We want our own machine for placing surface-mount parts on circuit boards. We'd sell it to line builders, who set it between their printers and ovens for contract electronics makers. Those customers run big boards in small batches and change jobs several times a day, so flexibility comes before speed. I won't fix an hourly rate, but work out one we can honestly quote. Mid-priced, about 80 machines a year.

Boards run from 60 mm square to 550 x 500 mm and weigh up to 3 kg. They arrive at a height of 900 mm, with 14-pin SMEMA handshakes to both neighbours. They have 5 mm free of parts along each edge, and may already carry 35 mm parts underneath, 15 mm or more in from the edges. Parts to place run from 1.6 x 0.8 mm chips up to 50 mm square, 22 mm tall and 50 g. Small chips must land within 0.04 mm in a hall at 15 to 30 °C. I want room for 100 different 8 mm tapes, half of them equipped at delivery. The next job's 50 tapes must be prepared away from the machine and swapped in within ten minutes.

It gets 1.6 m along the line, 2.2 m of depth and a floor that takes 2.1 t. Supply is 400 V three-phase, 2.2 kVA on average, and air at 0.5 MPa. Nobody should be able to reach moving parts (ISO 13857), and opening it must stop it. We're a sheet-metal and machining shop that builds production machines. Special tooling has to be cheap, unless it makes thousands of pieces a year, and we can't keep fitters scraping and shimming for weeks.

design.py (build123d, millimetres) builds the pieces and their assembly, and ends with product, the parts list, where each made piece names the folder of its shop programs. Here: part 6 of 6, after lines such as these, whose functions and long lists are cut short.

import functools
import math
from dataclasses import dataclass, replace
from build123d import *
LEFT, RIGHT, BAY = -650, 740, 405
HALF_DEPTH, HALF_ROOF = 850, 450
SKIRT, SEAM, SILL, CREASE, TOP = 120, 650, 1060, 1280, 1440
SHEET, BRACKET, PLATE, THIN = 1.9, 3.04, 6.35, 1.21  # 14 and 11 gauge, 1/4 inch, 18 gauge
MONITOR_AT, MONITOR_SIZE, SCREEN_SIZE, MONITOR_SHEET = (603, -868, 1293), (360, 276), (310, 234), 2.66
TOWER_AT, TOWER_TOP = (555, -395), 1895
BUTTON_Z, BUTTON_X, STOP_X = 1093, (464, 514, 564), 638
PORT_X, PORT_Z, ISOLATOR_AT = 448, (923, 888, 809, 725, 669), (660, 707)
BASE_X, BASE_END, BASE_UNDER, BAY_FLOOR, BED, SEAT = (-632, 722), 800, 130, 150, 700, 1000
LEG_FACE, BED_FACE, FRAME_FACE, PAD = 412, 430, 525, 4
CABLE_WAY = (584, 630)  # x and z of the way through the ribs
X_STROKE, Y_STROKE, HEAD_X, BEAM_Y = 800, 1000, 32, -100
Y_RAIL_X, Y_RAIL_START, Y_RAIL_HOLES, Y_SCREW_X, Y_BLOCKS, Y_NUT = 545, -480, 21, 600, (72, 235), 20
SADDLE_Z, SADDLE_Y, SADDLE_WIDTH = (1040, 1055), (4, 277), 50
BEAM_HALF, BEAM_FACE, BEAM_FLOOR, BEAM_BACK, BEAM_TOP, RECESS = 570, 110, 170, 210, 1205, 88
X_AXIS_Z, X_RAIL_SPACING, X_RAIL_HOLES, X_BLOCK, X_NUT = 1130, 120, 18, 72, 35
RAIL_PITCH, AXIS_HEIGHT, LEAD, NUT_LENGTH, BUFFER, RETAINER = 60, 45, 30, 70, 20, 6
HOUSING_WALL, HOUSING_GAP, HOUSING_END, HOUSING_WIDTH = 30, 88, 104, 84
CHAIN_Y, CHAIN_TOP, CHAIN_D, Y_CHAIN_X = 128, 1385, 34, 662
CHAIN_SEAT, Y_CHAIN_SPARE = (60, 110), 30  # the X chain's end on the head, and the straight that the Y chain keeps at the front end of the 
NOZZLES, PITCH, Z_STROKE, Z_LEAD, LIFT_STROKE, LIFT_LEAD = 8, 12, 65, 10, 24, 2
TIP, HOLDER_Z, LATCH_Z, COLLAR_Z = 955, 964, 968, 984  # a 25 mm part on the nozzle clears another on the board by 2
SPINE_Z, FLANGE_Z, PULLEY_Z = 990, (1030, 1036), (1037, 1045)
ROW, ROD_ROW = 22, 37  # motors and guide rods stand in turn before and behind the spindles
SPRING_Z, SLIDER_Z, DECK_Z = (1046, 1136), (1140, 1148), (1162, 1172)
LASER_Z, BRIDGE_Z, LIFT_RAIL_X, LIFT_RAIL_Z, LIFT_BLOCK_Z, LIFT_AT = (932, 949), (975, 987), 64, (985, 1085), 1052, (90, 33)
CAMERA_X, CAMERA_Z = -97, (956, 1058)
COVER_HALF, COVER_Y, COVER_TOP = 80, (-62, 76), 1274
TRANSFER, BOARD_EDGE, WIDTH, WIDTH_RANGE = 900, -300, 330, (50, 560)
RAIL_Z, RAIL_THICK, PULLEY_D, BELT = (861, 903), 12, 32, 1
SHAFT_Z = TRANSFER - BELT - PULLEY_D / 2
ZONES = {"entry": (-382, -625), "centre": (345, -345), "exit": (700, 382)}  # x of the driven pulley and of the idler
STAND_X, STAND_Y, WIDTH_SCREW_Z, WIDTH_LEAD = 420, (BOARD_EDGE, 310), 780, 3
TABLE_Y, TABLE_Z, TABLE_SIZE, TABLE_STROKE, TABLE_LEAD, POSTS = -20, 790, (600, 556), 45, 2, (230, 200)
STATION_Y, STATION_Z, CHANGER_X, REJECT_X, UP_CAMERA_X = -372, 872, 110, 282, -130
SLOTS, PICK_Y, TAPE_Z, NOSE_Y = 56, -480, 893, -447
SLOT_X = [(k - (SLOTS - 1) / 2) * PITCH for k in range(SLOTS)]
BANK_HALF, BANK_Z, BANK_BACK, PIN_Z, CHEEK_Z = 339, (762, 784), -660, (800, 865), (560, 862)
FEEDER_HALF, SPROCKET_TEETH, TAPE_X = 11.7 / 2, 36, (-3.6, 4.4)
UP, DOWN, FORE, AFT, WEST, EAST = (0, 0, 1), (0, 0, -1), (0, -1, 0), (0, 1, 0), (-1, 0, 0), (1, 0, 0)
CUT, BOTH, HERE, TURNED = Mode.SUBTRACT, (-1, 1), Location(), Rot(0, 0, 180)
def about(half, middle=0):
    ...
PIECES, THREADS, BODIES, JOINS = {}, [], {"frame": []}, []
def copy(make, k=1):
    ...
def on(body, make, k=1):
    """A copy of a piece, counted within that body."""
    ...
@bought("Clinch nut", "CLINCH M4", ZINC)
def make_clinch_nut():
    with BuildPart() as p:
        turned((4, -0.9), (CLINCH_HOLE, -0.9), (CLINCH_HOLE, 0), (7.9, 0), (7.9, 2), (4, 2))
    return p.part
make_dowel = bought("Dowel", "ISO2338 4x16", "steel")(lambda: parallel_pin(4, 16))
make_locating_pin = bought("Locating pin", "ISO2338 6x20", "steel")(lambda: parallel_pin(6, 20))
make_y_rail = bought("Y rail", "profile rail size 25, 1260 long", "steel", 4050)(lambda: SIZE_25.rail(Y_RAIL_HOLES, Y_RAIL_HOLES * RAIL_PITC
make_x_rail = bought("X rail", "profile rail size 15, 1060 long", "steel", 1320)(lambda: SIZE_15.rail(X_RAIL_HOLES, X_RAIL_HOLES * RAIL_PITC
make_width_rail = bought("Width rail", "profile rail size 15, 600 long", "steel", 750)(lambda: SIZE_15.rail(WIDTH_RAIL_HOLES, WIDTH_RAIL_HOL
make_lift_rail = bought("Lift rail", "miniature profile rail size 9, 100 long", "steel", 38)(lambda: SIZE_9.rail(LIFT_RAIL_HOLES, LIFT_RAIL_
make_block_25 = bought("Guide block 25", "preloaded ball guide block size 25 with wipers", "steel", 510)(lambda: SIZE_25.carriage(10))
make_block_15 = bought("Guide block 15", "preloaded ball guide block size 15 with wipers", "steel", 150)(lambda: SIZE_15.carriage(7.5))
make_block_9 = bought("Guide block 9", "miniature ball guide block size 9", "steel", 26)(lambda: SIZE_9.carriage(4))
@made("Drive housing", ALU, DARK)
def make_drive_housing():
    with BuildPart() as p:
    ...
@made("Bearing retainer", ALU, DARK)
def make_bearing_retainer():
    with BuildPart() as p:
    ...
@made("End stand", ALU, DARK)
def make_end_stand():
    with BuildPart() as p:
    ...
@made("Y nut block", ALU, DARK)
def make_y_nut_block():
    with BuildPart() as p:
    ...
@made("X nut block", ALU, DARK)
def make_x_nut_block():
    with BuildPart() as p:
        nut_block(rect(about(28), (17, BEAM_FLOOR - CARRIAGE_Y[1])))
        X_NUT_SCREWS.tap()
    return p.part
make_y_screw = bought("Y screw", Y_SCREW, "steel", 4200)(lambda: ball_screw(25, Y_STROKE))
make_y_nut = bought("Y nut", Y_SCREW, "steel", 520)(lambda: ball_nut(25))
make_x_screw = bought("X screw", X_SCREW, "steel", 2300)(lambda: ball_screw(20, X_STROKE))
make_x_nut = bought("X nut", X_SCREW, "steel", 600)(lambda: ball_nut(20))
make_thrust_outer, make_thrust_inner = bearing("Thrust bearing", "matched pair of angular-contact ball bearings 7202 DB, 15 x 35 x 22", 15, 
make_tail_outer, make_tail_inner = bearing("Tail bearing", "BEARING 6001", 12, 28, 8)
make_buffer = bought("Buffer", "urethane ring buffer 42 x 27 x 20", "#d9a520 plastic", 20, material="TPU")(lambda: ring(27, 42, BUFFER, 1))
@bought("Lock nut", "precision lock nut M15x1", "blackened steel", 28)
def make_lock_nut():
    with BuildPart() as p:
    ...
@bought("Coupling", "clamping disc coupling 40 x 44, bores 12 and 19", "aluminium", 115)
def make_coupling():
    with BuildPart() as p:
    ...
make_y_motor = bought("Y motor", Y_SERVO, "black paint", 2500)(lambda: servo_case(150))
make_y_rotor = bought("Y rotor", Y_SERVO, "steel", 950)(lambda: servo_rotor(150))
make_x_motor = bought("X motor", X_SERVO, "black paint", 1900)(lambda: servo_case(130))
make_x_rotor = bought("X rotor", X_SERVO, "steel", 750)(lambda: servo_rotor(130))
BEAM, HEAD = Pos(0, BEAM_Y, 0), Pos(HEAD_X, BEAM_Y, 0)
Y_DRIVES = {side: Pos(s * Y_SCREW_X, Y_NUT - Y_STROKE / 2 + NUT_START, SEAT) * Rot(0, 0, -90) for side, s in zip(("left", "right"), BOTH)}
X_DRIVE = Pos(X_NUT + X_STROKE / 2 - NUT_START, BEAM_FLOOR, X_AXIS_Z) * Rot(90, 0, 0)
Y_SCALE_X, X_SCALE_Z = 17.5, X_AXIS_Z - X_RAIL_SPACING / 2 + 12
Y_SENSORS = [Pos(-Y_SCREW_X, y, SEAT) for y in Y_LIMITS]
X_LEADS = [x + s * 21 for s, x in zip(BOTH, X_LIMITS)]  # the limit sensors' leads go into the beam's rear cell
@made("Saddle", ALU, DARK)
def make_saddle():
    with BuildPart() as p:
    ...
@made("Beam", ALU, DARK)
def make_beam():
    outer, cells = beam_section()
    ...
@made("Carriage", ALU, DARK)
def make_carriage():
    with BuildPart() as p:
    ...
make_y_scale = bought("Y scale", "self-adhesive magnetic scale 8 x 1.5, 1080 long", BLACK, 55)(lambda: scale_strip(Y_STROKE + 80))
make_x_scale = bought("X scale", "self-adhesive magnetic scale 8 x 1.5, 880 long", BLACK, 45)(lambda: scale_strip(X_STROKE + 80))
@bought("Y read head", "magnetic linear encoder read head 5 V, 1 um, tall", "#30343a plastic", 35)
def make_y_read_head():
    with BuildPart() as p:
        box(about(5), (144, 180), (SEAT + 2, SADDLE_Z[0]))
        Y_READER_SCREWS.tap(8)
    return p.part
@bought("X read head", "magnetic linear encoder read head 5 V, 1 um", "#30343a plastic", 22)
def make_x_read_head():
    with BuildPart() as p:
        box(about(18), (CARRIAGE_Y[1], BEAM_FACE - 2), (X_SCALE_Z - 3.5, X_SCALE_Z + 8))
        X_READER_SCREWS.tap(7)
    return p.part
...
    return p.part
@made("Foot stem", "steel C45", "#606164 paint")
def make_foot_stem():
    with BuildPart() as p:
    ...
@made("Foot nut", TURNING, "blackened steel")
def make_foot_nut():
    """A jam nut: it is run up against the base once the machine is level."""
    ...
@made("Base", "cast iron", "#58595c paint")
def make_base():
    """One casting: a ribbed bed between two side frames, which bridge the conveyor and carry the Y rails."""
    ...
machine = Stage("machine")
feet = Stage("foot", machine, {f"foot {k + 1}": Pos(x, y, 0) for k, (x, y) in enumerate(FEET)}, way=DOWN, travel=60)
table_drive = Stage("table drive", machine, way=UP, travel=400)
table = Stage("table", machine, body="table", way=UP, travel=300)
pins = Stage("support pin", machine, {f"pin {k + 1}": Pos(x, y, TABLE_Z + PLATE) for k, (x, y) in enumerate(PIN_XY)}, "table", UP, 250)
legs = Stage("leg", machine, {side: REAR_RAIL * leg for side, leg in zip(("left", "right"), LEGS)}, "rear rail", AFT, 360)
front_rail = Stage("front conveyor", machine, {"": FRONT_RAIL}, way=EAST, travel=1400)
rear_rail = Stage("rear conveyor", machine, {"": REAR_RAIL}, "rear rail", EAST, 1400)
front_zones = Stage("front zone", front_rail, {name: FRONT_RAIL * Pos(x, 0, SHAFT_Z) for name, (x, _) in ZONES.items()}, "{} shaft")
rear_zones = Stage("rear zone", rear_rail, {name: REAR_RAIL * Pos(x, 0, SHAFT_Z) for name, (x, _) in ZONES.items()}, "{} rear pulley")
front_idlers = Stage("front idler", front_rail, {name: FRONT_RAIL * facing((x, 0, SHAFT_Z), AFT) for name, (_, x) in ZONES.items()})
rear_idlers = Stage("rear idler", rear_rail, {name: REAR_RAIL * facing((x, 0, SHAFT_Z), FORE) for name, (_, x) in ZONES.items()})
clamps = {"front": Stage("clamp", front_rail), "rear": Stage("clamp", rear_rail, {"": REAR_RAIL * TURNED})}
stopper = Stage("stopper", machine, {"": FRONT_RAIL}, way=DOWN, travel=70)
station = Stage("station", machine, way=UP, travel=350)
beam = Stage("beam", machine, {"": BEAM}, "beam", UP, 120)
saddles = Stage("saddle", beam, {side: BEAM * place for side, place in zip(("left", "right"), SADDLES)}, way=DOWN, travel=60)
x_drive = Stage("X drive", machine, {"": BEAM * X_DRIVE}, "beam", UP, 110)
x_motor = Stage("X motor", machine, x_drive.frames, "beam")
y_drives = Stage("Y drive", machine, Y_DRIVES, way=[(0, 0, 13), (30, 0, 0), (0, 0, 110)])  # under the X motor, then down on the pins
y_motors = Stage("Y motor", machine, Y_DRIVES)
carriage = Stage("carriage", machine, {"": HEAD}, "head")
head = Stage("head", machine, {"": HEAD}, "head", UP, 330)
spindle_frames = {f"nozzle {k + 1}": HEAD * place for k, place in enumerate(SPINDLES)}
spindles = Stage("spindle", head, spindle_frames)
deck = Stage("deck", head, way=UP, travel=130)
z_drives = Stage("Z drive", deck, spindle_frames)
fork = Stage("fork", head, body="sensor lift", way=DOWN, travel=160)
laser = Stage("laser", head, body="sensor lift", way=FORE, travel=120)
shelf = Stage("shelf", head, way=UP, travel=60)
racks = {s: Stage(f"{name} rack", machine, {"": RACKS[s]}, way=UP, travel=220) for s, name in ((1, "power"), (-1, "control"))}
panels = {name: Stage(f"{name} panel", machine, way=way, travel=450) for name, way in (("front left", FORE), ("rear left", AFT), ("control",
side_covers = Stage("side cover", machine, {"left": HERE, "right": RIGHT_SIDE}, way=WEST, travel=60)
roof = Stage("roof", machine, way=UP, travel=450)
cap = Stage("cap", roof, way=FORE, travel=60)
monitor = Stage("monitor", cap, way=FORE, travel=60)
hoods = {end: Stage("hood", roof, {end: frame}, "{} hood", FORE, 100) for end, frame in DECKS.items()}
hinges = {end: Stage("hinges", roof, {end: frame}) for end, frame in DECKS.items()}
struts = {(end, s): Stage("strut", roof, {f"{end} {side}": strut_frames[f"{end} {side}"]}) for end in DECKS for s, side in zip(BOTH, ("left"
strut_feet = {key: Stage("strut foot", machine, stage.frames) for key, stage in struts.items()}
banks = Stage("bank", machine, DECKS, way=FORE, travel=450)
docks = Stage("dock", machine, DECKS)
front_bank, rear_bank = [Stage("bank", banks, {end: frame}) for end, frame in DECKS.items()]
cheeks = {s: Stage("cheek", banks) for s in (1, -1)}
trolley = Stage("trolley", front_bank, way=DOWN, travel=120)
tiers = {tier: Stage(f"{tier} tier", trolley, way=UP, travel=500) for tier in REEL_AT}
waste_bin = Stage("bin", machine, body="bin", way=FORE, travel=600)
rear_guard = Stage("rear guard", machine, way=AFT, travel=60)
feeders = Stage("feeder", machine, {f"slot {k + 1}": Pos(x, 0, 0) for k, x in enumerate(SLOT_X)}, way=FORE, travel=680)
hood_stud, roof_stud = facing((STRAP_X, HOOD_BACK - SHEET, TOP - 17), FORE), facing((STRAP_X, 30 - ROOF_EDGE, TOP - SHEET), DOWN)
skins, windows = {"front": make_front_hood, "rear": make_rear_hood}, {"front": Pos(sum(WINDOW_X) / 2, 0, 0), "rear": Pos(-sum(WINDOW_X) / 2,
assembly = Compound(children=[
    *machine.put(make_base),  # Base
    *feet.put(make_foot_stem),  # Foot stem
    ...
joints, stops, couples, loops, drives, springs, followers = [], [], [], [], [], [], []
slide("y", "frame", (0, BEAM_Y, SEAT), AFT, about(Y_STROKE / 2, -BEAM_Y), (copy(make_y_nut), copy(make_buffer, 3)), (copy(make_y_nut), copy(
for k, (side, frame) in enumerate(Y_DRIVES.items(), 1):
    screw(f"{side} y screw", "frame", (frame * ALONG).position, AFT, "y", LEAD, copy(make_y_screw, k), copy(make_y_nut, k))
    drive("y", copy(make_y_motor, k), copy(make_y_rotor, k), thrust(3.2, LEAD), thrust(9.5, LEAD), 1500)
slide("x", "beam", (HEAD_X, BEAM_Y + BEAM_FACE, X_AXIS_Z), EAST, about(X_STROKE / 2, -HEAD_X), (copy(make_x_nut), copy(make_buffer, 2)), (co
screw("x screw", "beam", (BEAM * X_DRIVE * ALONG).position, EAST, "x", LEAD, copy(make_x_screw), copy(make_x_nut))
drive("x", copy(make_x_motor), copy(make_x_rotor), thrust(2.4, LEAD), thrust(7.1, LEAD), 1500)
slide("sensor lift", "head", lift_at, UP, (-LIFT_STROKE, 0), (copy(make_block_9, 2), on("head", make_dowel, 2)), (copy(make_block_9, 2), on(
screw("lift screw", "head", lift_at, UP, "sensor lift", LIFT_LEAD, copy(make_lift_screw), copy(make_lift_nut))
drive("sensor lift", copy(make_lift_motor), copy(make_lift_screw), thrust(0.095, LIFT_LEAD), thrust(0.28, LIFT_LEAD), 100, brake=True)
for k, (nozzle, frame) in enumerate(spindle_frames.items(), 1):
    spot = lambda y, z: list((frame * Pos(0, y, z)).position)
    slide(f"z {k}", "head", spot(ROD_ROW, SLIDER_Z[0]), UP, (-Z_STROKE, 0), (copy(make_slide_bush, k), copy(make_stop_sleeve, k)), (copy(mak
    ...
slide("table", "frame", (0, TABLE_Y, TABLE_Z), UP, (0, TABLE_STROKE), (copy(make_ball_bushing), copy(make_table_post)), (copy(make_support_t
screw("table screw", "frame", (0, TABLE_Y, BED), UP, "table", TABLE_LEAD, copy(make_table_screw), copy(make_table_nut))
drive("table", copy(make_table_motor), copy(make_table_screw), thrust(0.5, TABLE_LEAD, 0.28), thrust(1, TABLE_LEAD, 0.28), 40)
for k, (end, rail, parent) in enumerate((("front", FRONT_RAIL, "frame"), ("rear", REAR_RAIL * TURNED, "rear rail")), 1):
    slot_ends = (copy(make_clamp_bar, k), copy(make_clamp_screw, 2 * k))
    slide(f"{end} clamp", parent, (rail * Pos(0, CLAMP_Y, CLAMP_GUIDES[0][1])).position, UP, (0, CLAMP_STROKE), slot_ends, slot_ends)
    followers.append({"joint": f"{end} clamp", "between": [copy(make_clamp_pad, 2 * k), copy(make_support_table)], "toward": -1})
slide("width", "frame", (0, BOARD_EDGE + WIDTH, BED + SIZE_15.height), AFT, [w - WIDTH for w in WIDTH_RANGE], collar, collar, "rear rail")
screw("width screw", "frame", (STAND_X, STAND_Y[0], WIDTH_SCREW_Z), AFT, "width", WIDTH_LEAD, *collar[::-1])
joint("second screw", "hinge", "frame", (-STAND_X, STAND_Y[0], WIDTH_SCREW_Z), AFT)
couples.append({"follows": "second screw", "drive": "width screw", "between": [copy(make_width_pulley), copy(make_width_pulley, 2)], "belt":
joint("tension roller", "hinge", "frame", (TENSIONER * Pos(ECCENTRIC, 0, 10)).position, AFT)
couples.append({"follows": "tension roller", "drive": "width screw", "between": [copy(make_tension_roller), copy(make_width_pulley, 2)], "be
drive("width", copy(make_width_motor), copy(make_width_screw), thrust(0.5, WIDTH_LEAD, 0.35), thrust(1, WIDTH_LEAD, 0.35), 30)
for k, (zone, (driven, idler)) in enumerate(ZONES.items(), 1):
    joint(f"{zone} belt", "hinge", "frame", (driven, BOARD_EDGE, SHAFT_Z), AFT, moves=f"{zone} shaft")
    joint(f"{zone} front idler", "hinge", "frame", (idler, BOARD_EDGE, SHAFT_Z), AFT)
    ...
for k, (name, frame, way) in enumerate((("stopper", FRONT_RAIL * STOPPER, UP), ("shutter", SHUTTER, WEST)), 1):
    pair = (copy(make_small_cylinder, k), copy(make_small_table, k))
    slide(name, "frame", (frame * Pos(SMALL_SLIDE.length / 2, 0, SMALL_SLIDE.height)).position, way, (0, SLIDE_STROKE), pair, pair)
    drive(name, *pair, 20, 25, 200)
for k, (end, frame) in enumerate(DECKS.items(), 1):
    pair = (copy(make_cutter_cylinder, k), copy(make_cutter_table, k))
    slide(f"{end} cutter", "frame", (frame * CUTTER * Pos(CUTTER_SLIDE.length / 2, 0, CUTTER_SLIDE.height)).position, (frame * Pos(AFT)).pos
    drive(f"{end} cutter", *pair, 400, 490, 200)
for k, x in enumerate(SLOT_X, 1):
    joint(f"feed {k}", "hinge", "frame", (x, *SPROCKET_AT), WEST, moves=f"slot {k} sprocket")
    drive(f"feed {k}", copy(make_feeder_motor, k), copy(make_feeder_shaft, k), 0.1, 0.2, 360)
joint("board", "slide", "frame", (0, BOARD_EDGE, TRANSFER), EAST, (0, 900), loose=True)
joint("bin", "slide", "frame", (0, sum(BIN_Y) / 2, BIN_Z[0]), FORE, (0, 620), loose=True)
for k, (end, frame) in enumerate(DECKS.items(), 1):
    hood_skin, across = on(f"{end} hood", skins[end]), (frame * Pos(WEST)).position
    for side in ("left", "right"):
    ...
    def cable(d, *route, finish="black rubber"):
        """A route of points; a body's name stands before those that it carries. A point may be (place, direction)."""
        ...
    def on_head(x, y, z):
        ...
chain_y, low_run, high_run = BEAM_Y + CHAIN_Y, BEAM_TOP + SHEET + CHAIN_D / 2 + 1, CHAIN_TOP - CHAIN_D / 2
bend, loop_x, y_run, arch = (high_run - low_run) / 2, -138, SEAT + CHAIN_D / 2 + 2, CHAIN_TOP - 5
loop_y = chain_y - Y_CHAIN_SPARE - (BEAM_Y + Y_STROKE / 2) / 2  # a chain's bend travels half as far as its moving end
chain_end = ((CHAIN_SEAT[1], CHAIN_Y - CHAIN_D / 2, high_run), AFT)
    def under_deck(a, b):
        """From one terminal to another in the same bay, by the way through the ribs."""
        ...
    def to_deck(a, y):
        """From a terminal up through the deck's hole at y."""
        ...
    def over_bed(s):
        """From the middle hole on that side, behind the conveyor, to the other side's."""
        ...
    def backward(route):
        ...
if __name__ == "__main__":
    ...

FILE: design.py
    def to_far_deck(a, y):
        """From a terminal on one side to the other side's hole at y."""
        s, x = math.copysign(1, y), -math.copysign(CABLE_WAY[0], a.X)
        return [*to_deck(a, 0), *over_bed(math.copysign(1, a.X)), ((x, s * 60, CABLE_WAY[1]), (0, s, 0)), ((x, y - s * 60, CABLE_WAY[1]), (0, s, 0)), ((x, y, BED), UP)]

    def across(a, b):
        return [*to_deck(a, 0), *over_bed(math.copysign(1, a.X)), *backward(to_deck(b, 0))[1:]]

    def behind_cover(s, y):
        """Up between the base and the side cover."""
        return [((EDGE[s] - s * 10, y, z), UP) for z in (900, SEAT + 10)]

    def to_conveyor(a, x=None):
        """From a terminal on the left to the front of the bed, and on along the front rail as far as x."""
        return [*to_deck(a, 0), ((-540, -60, BED + 40), FORE), ((-540, -280, BED + 40), FORE), *([((-490, -328, BED + 120), EAST), ((x, -328, BED + 120), EAST)] if x else [])]

    def to_table(a):
        """From a terminal on the left round the front stand, clear of the rear rail's leg, and in under the table."""
        return [*to_conveyor(a), ((-490, -328, BED + 32), EAST), ((-380, -328, BED + 32), EAST), ((-330, -120, BED + 32), AFT)]

    def to_bank(a, side, s):
        """From a terminal round the base's corner into the front (s = -1) or the rear bay."""
        out, z = EDGE[side] - side * 9, BED + 60
        return [*to_deck(a, s * 620), ((side * CABLE_WAY[0], s * 660, z - 20), (0, s, 0)), ((out, s * 740, z - 20), (0, s, 0)), ((out, s * (BASE_END - 8), z), (0, s, 0)),
                ((out - side * 30, s * (BASE_END + 8), z), (-side, 0, 0)), ((side * LEG_FACE, s * BASE_END, z), (-side, 0, 0)), ((side * 375, s * 760, z - 30), (0, -s, -1))]

    def to_cutter(a, side, s):
        y, z = -s * CUTTER_LEAD[0], CUTTER_LEAD[1]
        return [*to_bank(a, side, s), ((side * 378, y, z + 30), DOWN), ((side * CHEEK_X[1], y, z), (-side, 0, 0)), ((side * 60, y, z), (-side, 0, 0)), ((side * 15, -s * CUTTER.position.Y, CUTTER.position.Z + 10), (0, -s, 0))]

    def linked(ends):
        """Short leads from each control to the next, behind the front panel."""
        return [cable(4, (a, AFT), ((a + b) / 2 + Vector(0, 14, 0), (b - a).normalized()), (b, FORE)) for a, b in zip(ends, ends[1:])]

    def head_route(*route):
        return [item if isinstance(item, str) else (on_head(*item[0]), item[1]) for item in route]

    def to_head_drive(x, y=0):
        """Up through the shelf's slot."""
        return [((x, y, SHELF_Z[0] - 6), UP), ((x, y, SHELF_Z[1] + 4), UP), ((max(x, -64), 9, SHELF_Z[1] + 16), AFT)]

    def beam_route(*route):
        """On the beam, to the end of the Y chain."""
        last = [((BEAM_HALF + 45, BEAM_BACK - 12, BEAM_TOP - 20), UP), ((Y_CHAIN_X - 15, BEAM_BACK - 25, low_run + 22), FORE), ((Y_CHAIN_X, CHAIN_Y + 10, low_run), FORE)]
        return ["beam", *[((BEAM * Pos(place)).position, way) for place, way in (*route, *last)]]

    def from_read_head(s):
        """Inward between the rail and the saddle, away from the end stand, and up the back of the beam."""
        x, y, z, inward = s * (Y_RAIL_X - SADDLE_WIDTH / 2 - 15), 162, SADDLE_Z[0] - 9, (-s, 0, 0)
        return [((s * (Y_RAIL_X + Y_SCALE_X - 5), y, z), inward), ((x + s * 15, y, z), inward), ((x, y + 15, z), AFT), ((x, BEAM_BACK + 8, SADDLE_Z[1]), UP), ((s * BEAM_HALF, BEAM_BACK + 8, X_AXIS_Z - 20), (s, 0, 0))]

    drive_ends = [SERVO_DRIVE.terminal(1, k) for k in range(3)]
    volts_24, volts_48, earth, steppers, controller, relay, air = [unit.terminal(s) for unit, s in ((SUPPLY_24, 1), (SUPPLY_48, 1), (EARTH_BAR, 1), (STEPPER_DRIVE, -1), (COMPUTER, -1), (SAFETY_RELAY, 1), (REGULATOR, -1))]
    volts_200, mains = Vector(TRANSFORMER_TOP), ((INLETS["mains"][0], HALF_DEPTH - 24, INLETS["mains"][1] - 10), DOWN)
    switched_24, switched_air = CONTACTOR.terminal(1, 1), DUMP_VALVE.terminal(-1)
    chain_start = [*behind_cover(1, 700), ((Y_CHAIN_X + 40, 770, y_run + 40), (-1, 1, 0)), ((Y_CHAIN_X, 760, y_run), FORE)]
    y_plugs = [(frame * Pos(HOUSING_END + 120, 0, AXIS_HEIGHT + 52)).position for frame in Y_DRIVES.values()]
    front_way, rear_way = [((CABLE_WAY[0] + 50, y, CABLE_WAY[1]), FORE) for y in about(BASE_END - 20)]
    isolator = ((ISOLATOR_AT[0], 36 - HALF_DEPTH, ISOLATOR_AT[1] - 10), UP)
    tube, green_yellow, cell = "#2a6fc0 plastic", "#86b020 plastic", BEAM_BACK - 17
    air_knob = [front_way, ((PORT_X + 50, 30 - HALF_DEPTH, 680), (-1, 0, 1)), ((PORT_X, 30 - HALF_DEPTH, PORT_Z[3] - 10), UP)]
    ports = [Vector(PORT_X, depth - HALF_DEPTH, PORT_Z[k]) for k, depth in ((0, 28), (1, 24), (2, 32), (4, 22))]
    lit_buttons = [Vector(x, 30 - HALF_DEPTH, BUTTON_Z) for x in BUTTON_X[::-1]]
    stopper_end, shutter_end = (FRONT_RAIL * STOPPER * Pos(0, 0, 7)).position, (SHUTTER * Pos(22, -SMALL_SLIDE.width / 2, 8)).position
    board_plug = lambda at, x, y: (at * Pos(x, y, PCB + 6)).position
    rear_run = BOARD_EDGE + WIDTH + RAIL_THICK + 10  # the rear belt motors share a lead, whose bight lets the rail move
    cables = [
        cable(9, mains, rear_way, front_way, isolator),
        cable(4, mains, rear_way, ((CABLE_WAY[0], earth.Y + 45, CABLE_WAY[1]), FORE), (earth, DOWN), finish=green_yellow),
        *[cable(4, (earth, UP), ((CABLE_WAY[0], earth.Y + s * 45, CABLE_WAY[1]), (0, s, 0)), (way[0], (0, s, 0)), ((EARTH_AT[0] + 15, s * (BASE_END + 12), 690), UP),
                ((EARTH_AT[0], s * (HALF_DEPTH - 6), EARTH_AT[1] - 5), UP), finish=green_yellow) for s, way in zip(BOTH, (front_way, rear_way))],
        cable(4, *to_deck(earth, -620), *behind_cover(1, -690), ((RIGHT - 12, -670, 1300), UP), ((660, -470, 1370), (-1, 1, 0)), ((560, -430, TOP - 30), WEST), ((roof_stud * Pos(0, 0, 4)).position + Vector(5, 0, 0), WEST), finish=green_yellow),
        *[cable(3, f"{end} hood", ((frame * Pos(STRAP_X, HOOD_BACK - SHEET - 4, TOP - 22)).position, DOWN), "frame", ((frame * Pos(STRAP_X, -ROOF_EDGE, TOP - ROOF_FLANGE - 4)).position, (frame * Pos(AFT)).position),
                ((frame * Pos(STRAP_X, 24 - ROOF_EDGE, TOP - SHEET - 5)).position, UP), finish=green_yellow) for end, frame in DECKS.items()],
        cable(9, *backward([front_way, isolator]), ((CABLE_WAY[0], 330, CABLE_WAY[1]), AFT), (BREAKER.terminal(1), DOWN)),
        *[cable(8, *under_deck(a, b)) for a, b in ((BREAKER.terminal(1), FILTER.terminal(1)), (volts_200, CONTACTOR.terminal(1)), (CONTACTOR.terminal(1), CONTACTOR.terminal(1, 1)), (volts_200, volts_24), (CONTACTOR.terminal(1, 1), volts_48))],
        *[cable(5, *under_deck(a, b)) for a, b in ((volts_24, relay), (relay, switched_24), (volts_24, CONTACTOR.terminal(1)), *[(relay, end) for end in drive_ends])],
        *[cable(5, *across(relay, end)) for end in (controller, switched_air)],
        cable(4, *to_deck(relay, -620), *behind_cover(1, -740), ((690, -755, BUTTON_Z), WEST), ((BUTTON_X[0] + 40, -765, BUTTON_Z), WEST), (lit_buttons[-1], FORE)),
        cable(8, *under_deck(air, switched_air), finish=tube),
        cable(4, *under_deck(earth, volts_200 + Vector(0, 80, 0)), finish=green_yellow),
        cable(8, (FILTER.terminal(1), UP), ((620, 295, CABLE_WAY[1] - 20), WEST), (volts_200, DOWN)),
        *[cable(8, *under_deck(CONTACTOR.terminal(1, 1), end)) for end in drive_ends],
        cable(9, *to_deck(drive_ends[0], -620), *behind_cover(1, -660), ((680, y_plugs[1].Y, 1140), WEST), (y_plugs[1], DOWN)),
        cable(9, *to_far_deck(drive_ends[1], -620), *behind_cover(-1, -496), ((-636, -500, 1100), UP), ((-625, -640, 1140), FORE), (y_plugs[0], DOWN)),
        *[cable(d, *to_deck(end, 620), *chain_start) for d, end in ((9, drive_ends[2]), (8, volts_48), (6, volts_24))],
        cable(8, *to_deck(air, 0), *over_bed(-1), ((CABLE_WAY[0], 60, CABLE_WAY[1]), AFT), ((CABLE_WAY[0], 560, CABLE_WAY[1]), AFT), ((CABLE_WAY[0], 620, BED), UP), *chain_start, finish=tube),
        cable(8, ((INLETS["air"][0], HALF_DEPTH - 20, INLETS["air"][1] - 8), DOWN), rear_way, *air_knob, finish=tube),
        cable(8, *backward(air_knob), *[((CABLE_WAY[0], y, CABLE_WAY[1]), AFT) for y in (-680, -60)], ((CABLE_WAY[0], 0, BED), UP), *over_bed(1), *backward(to_deck(air, 0))[1:], finish=tube),
        cable(8, *across(volts_48, steppers)),
        cable(8, *across(volts_24, controller)),
        *[cable(5, *under_deck(source, (RACKS[s] * fan * Pos(FAN_AT[0], FAN_AT[1] + 60, -19)).position)) for s, source in ((1, volts_24), (-1, controller)) for fan in FANS[s]],
        cable(7, *to_deck(volts_24, -620), *behind_cover(1, -700), ((690, -770, 1180), (-1, -1, 1)), ((MONITOR_AT[0], -HALF_DEPTH + 10, 1200), FORE), ((MONITOR_AT[0], MONITOR_AT[1], 1200), FORE)),
        cable(5, *to_deck(volts_24, -620), *behind_cover(1, -680), ((RIGHT - 12, -660, 1300), UP), ((680, -470, 1370), (-1, 1, 0)), ((*TOWER_AT, TOP - 20), UP), ((*TOWER_AT, TOP + 30), UP)),
        cable(5, *to_deck(relay, -620), *behind_cover(1, -720), ((690, -775, BUTTON_Z), WEST), ((STOP_X, 42 - HALF_DEPTH, BUTTON_Z), FORE)),
        cable(5, *under_deck(relay, Vector(STOP_X, BASE_END + 10, 0))[:2], *backward([rear_way]), ((STOP_X, BASE_END + 12, 700), UP), ((STOP_X, BASE_END + 12, INLETS["stop"][1] - 11), UP)),
        *[cable(5, *to_far_deck(relay, s * 620), *behind_cover(-1, s * 700)[:1], ((LEFT + 10, s * 779, 955), UP), ((LEFT + 10, s * 779, SEAT + 10), UP), ((-600, s * 785, SILL - 20), EAST), ((SWITCH_X - 50, s * 775, UPPER_Z[1] + 9), EAST), ((SWITCH_X, s * (HALF_DEPTH - 52), UPPER_Z[1] + 9), (0, s, 0))) for s in BOTH],
        cable(5, *to_bank(relay, 1, -1)[:-2], ((TROLLEY_SWITCH_AT[0] + 40, -BASE_END - 4, BED + 60), WEST), ((TROLLEY_SWITCH_AT[0], 40 - BASE_END, BED + 45), AFT), ((TROLLEY_SWITCH_AT[0], TROLLEY_SWITCH_AT[1] - 18, DOCK_TOP + 9), AFT)),
        *[cable(6, *to_conveyor(steppers, x - 40), ((x, -334, SHAFT_Z - 21), UP)) for x, _ in DRIVEN],
        cable(7, *to_deck(steppers, 0), ((-CABLE_WAY[0], -50, BED + 45), FORE), ((-CABLE_WAY[0], -130, BED + 95), UP), "rear rail", ((-CABLE_WAY[0], rear_run - 40, RAIL_Z[0] - 16), AFT),
              ((-545, rear_run, RAIL_Z[0] - 16), EAST), ((-470, rear_run, SHAFT_Z), EAST), ((DRIVEN[0][0] - 21, rear_run, SHAFT_Z), EAST)),
        *[cable(6, "rear rail", (a + 21, rear_run, SHAFT_Z), (b - 21, rear_run, SHAFT_Z)) for (a, _), (b, _) in zip(DRIVEN, DRIVEN[1:])],
        cable(3, *to_deck(controller, 0), ((-540, 60, BED + 30), AFT), ((-500, 290, BED + 20), (1, 1, 0)), ((STANDS[2] * WIDTH_SENSOR * Pos(12, 0, 5)).position, EAST)),
        cable(3, *to_table(controller), ((-20, TABLE_Y + 50, BED + 40), EAST), ((TABLE_SENSOR * Pos(12, 0, 5)).position, FORE)),
        *[cable(3, *to_bank(source, side, s), ((side * 356, s * 670, BED + 90), (0, -s, 2)), ((side * (CHEEK_X[1] + 5), -s * FLOAT_AT[0], FLOAT_AT[1] - 6), UP)) for s in BOTH for source, side in ((volts_24, 1), (controller, -1))],
        *[cable(3, *([*to_conveyor(controller, end.X - 40), ((end.X, BOARD_EDGE - 6, RAIL_Z[0] - 10), AFT)] if end.X > 0 else to_conveyor(controller)), (end, UP))
          for end in [(FRONT_RAIL * place * Pos(0, 6, 9)).position for place in BOARD_SENSORS]],
        cable(6, *to_conveyor(controller), ((-470, STATION_Y, BED + 40), EAST), ((UP_CAMERA_X - 36, STATION_Y, BED + 40), EAST)),
        *[cable(4, *to_conveyor(source), ((-490, -328, BED + 55), EAST), ((STOPPER_X - 50, -324, BED + 55), EAST), (stopper_end, UP), finish=finish) for source, finish in ((controller, "black rubber"), (switched_air, tube))],
        *[cable(4, *to_conveyor(source, shutter_end.X - 40), ((shutter_end.X, -326, STATION_Z - 6), UP), (shutter_end, FORE), finish=finish) for source, finish in ((controller, "black rubber"), (switched_air, tube))],
        *[cable(4, *to_cutter(source, side, s), finish=finish) for s in BOTH for source, side, finish in ((switched_24, 1, "black rubber"), (switched_air, -1, tube))],
        *[cable(4, *to_deck(controller, math.copysign(620, at.Y)), *behind_cover(-1, at.Y + 15)[:1], ((LEFT + 10, at.Y + 15, SEAT - 10), UP), (at + Vector(-12, 0, 5), EAST)) for at in [place.position for place in Y_SENSORS]],
        cable(7, *to_far_deck(controller, -620), *behind_cover(1, -730)[:1], ((RIGHT - 9, 8 - BASE_END, PORT_Z[0]), FORE), ((690, -BASE_END - 6, PORT_Z[0]), WEST), ((PORT_X + 40, -BASE_END - 4, PORT_Z[0]), WEST), (ports[0], FORE)),
        cable(5, *to_far_deck(controller, -620), *behind_cover(1, -710), ((690, -765, BUTTON_Z), WEST), ((BUTTON_X[2] + 30, -785, BUTTON_Z), WEST), (lit_buttons[0], FORE)),
        *linked(ports), *linked(lit_buttons),
        *[cable(6, *to_far_deck(controller, 620)[:-1], *backward([rear_way]), ((INLETS[k][0] + 50, HALF_DEPTH - 28, 670), (-1, 0, 1)), ((INLETS[k][0], HALF_DEPTH - 20, INLETS[k][1] - 10), UP)) for k in LINE],
        cable(6, *to_conveyor(steppers), ((-490, -328, BED + 24), EAST), ((STAND_X - 70, -328, BED + 24), EAST), ((STAND_X, -350, WIDTH_SCREW_Z - 28), UP)),
        cable(6, *to_table(steppers), ((-70, TABLE_Y, BED + 45), EAST), ((*TABLE_LEAD_AT, BED + 12), DOWN), ((*TABLE_LEAD_AT, BED - 20), DOWN), ((-28, TABLE_Y, BED - 34), (1, 0, -1))),

        *[cable(7, *to_bank(switched_24, 1, s), ((CHEEK_X[1], s * 682, BED + 20), WEST)) for s in BOTH],
        *[cable(2.5, ((x + 1.2, MOTOR_PLUG_Y, BOARD_Z[1] - 2), UP), ((x - 1.4, LEAD_WAY, BANK_Z[1] - 14), UP), ((x - 1.4, LEAD_WAY, BANK_Z[1] + 4), UP), ((x - 1, LEAD_WAY + 14, BANK_Z[1] + 16), AFT),
                ((x + 4, SPROCKET_AT[0] - 13, SPROCKET_AT[1]), AFT)) for x in SLOT_X],
        *[cable(0.5, ((x + 1, FLEX_Y, BOARD_Z[1] - 2), UP), *[((x + WEB_X[1] - FLEX_GROOVE / 2, FLEX_Y, z), UP) for z in (BOARD_Z[1] + 16, FLEX_TOP - 6)], ((x + WEB_X[1] + 0.6, FLEX_Y, FLEX_TOP + 1), UP)) for x in SLOT_X],
        *[cable(3, *beam_route(((x - math.copysign(9, x), BEAM_FLOOR - 5, X_AXIS_Z), (x, 0, 0)), ((x, BEAM_FLOOR + 2, X_AXIS_Z), AFT), ((x, BEAM_FLOOR + 13, X_AXIS_Z), AFT), ((x + 14, cell, X_AXIS_Z), EAST), ((BEAM_HALF + 5, cell, X_AXIS_Z), EAST))) for x in X_LEADS],
        cable(4, *beam_route(*from_read_head(1))),
        cable(4, *beam_route(*from_read_head(-1), ((-BEAM_HALF - 13, BEAM_BACK - 4.5, X_AXIS_Z - 20), FORE), ((-BEAM_HALF, cell, X_AXIS_Z - 20), EAST), ((BEAM_HALF + 5, cell, X_AXIS_Z - 20), EAST))),
        cable(3, *head_route("head", ((18, 92, X_SCALE_Z + 2), EAST), ((41, 92, X_AXIS_Z - 20), UP), ((41, 92, BEAM_TOP), UP), ((CHAIN_SEAT[1] + 5, 95, high_run - 20), UP), chain_end)),
        *[cable(2.5, *head_route("head", ((x + PITCH / 2, math.copysign(ROW - 10, y), SHELF_Z[0] - 12), (0, -y, 0)), *to_head_drive(x + PITCH / 2, math.copysign(2.5, y))[1:])) for x, y in MOTOR_XY],
        *[cable(2.5, *head_route("head", ((x, s * (ROW + 10), z), (0, s, 0)), ((x - 7, s * (ROW + 16), z), WEST), ((-54, s * (ROW + 16), z), WEST), ((rise, s * 20, FLANGE_Z[1]), UP), ((rise, s * 2, SLIDER_Z[0]), UP), *to_head_drive(rise, s * 2)))
          for k, (x, y) in enumerate(MOTOR_XY) for s, z, rise in [(math.copysign(1, y), SPINE_Z + 20 - 3 * (k // 2), -59 - 3 * (k // 2))]],
        *[cable(2.5, *head_route("head", ((x, MANIFOLD_Y[0] - 3, MANIFOLD_Z[1]), UP), ((x, MANIFOLD_Y[0] - 3, DECK_Z[1] + 4), UP), ((x, y - 0.3, SHELF_Z[0] - 6), UP), ((x, y - 0.3, SHELF_Z[1] + 14), UP), (board_plug(VALVE_BOARD_AT, x - 3, -19), DOWN))) for x, y in VALVE_LEADS],
        cable(4, *head_route("head", (board_plug(VALVE_BOARD_AT, -42, 18), UP), ((-48, 9, SHELF_Z[1] + 20), AFT))),
        cable(4, *head_route("head", ((*LIFT_AT, LIFT_DECK_Z[1] + 76), UP), ((78, 14, SHELF_Z[0] - 12), (-1, -1, 0)), *to_head_drive(63))),
        cable(4, *head_route("head", ((CAMERA_X, 0, CAMERA_Z[1]), UP), ((-80, -10, DECK_Z[1]), UP), *to_head_drive(-52))),
        cable(4, *head_route("sensor lift", (board_plug(LASER_BOARD_AT, -3, 22), UP), ((83, 0, EAR_Z[0] - 20), UP), "head", ((68, -3, DECK_Z[1] + 6), UP), *to_head_drive(54))),
        cable(4, *head_route("sensor lift", (board_plug(LASER_BOARD_AT, 3, -22), UP), ((95, -48, BRIDGE_Z[1] + 8), DOWN), ((95, -46, LASER_Z[1] + 10), DOWN), ((80, -40, LASER_Z[0] + 9), WEST))),
        cable(8, *head_route("head", ((MANIFOLD_PORTS[1] * Pos(0, 0, FITTING_LENGTH)).position, EAST), ((COVER_HALF + 22, -50, DECK_Z[1] + 5), UP), ((COVER_HALF + 10, -30, COVER_TOP + 10), UP), ((CHAIN_SEAT[1], 60, high_run), AFT), chain_end), finish=tube),
        cable(9, "beam", ((Y_CHAIN_X, chain_y, low_run), DOWN), ((Y_CHAIN_X + 50, chain_y - 40, 1200), DOWN), ((BEAM * X_DRIVE * Pos(HOUSING_END + 100, 0, AXIS_HEIGHT + 52)).position, AFT)),
        # Each vacuum tube rises from its swivel through the cover and arches over to its valve; the arch sinks by half the nozzle's stroke.
        *[cable(TUBE_D, *head_route(f"nozzle {k} slider", ((x, 0, SLIDER_Z[1] + 11), UP), ((x, 0, arch + TUBE_Y / 2), UP), "head", ((x, TUBE_Y / 2, arch), FORE), ((x, TUBE_Y, arch + TUBE_Y / 2), DOWN),
                                    ((x, TUBE_Y, MANIFOLD_Z[1] + 6), DOWN)), finish="#5c6670 plastic") for k, x in enumerate(SPINDLE_X, 1)],
        cable(CHAIN_D, ((Y_CHAIN_X, 760, y_run), FORE), "beam", ((Y_CHAIN_X, loop_y, y_run), FORE), ((Y_CHAIN_X, loop_y - 102, (y_run + low_run) / 2), UP), ((Y_CHAIN_X, loop_y, low_run), AFT), ((Y_CHAIN_X, chain_y, low_run), AFT)),
        cable(CHAIN_D, "beam", ((Y_CHAIN_X - 30, chain_y, low_run), WEST), ((300, chain_y, low_run), WEST), "head", ((loop_x, chain_y, low_run), WEST), ((loop_x - bend, chain_y, low_run + bend), UP), ((loop_x, chain_y, high_run), EAST), ((HEAD_X + CHAIN_SEAT[1], chain_y, high_run), EAST)),
        cable(9, *head_route("head", ((*HEAD_LEAD, SHELF_Z[1] + 34), UP), ((*HEAD_LEAD, high_run - 50), UP), chain_end)),
    ]

    every = lambda axis, value: {f"{axis} {k}": value for k in range(1, NOZZLES + 1)}
    picking, sighting, placing = [z - TIP + 0.5 for z in (TAPE_Z, (sum(LASER_Z) - LIFT_STROKE) / 2, TRANSFER + PCB)]
    clamping, onward = TABLE_STROKE - (RAIL_Z[1] - TRANSFER), 420
    picked = range(5, 5 + NOZZLES)
    feeding = {f"feed {k}": 360 / SPROCKET_TEETH for k in picked}
    show = [{"move": {"x": SLOT_X[picked[0] - 1] + POCKET_X - SPINDLE_X[0] - HEAD_X, "y": PICK_Y - BEAM_Y, "sensor lift": -LIFT_STROKE / 2, "table": clamping, "stopper": SLIDE_STROKE, **feeding}, "seconds": 1.1},
            {"move": every("z", picking), "seconds": 0.4},
            {"move": every("z", sighting), "seconds": 0.3},
            {"move": {"x": 190, "y": 70, **every("theta", 360)}, "seconds": 1},
            {"move": every("z", placing), "seconds": 0.3},
            {"move": every("z", 0), "seconds": 0.4},
            {"move": {"x": 0, "y": 0, "sensor lift": 0, "table": 0, "stopper": 0}, "seconds": 1.1},
            {"move": {"board": onward, **{f"{zone} {side}": round(360 * onward / (math.pi * (PULLEY_D + BELT))) for zone in ZONES for side in ("belt", "rear pulley")}}, "seconds": 1.4}]

    product = {
        "name": "JUKI RS-1XL surface-mount placer", "yearly": 80, "pieces": PIECES, "bodies": BODIES, "joins": JOINS,
        "joints": joints, "stops": stops, "loops": loops, "couples": couples, "followers": followers, "drives": drives, "springs": springs, "cables": cables,
        # 50 g is the heaviest part, which takes the cup nozzle from the changer
        "tools": [{"on": on(f"{nozzle} tip", make_nozzle), "at": list((frame * Pos(0, 0, TIP)).position), "payload_kg": 0.05} for nozzle, frame in spindle_frames.items()],
        "order": machine.steps[""], "show": show,
        "tolerances": {"together": [[make_bank_cheek.name, make_blade_guide.name]]},
        "carries": [{"on": [copy(make_support_table)], "newtons": 30}],
        "spec": {"grams": 1850000, "size": [None, 1980, None], "volts": 400, "watts": 2200, "mates": [[copy(make_monitor_bracket), "VESA 75"]],
                 "flows": [{"of": "air", "bar": 0.8, "in": list(on_head(SPINDLE_X[0], 0, TIP + 1)), "out": list(on_head(SPINDLE_X[0], 0, SLIDER_Z[1] + 10)), "bore": 0.6}]},
    }
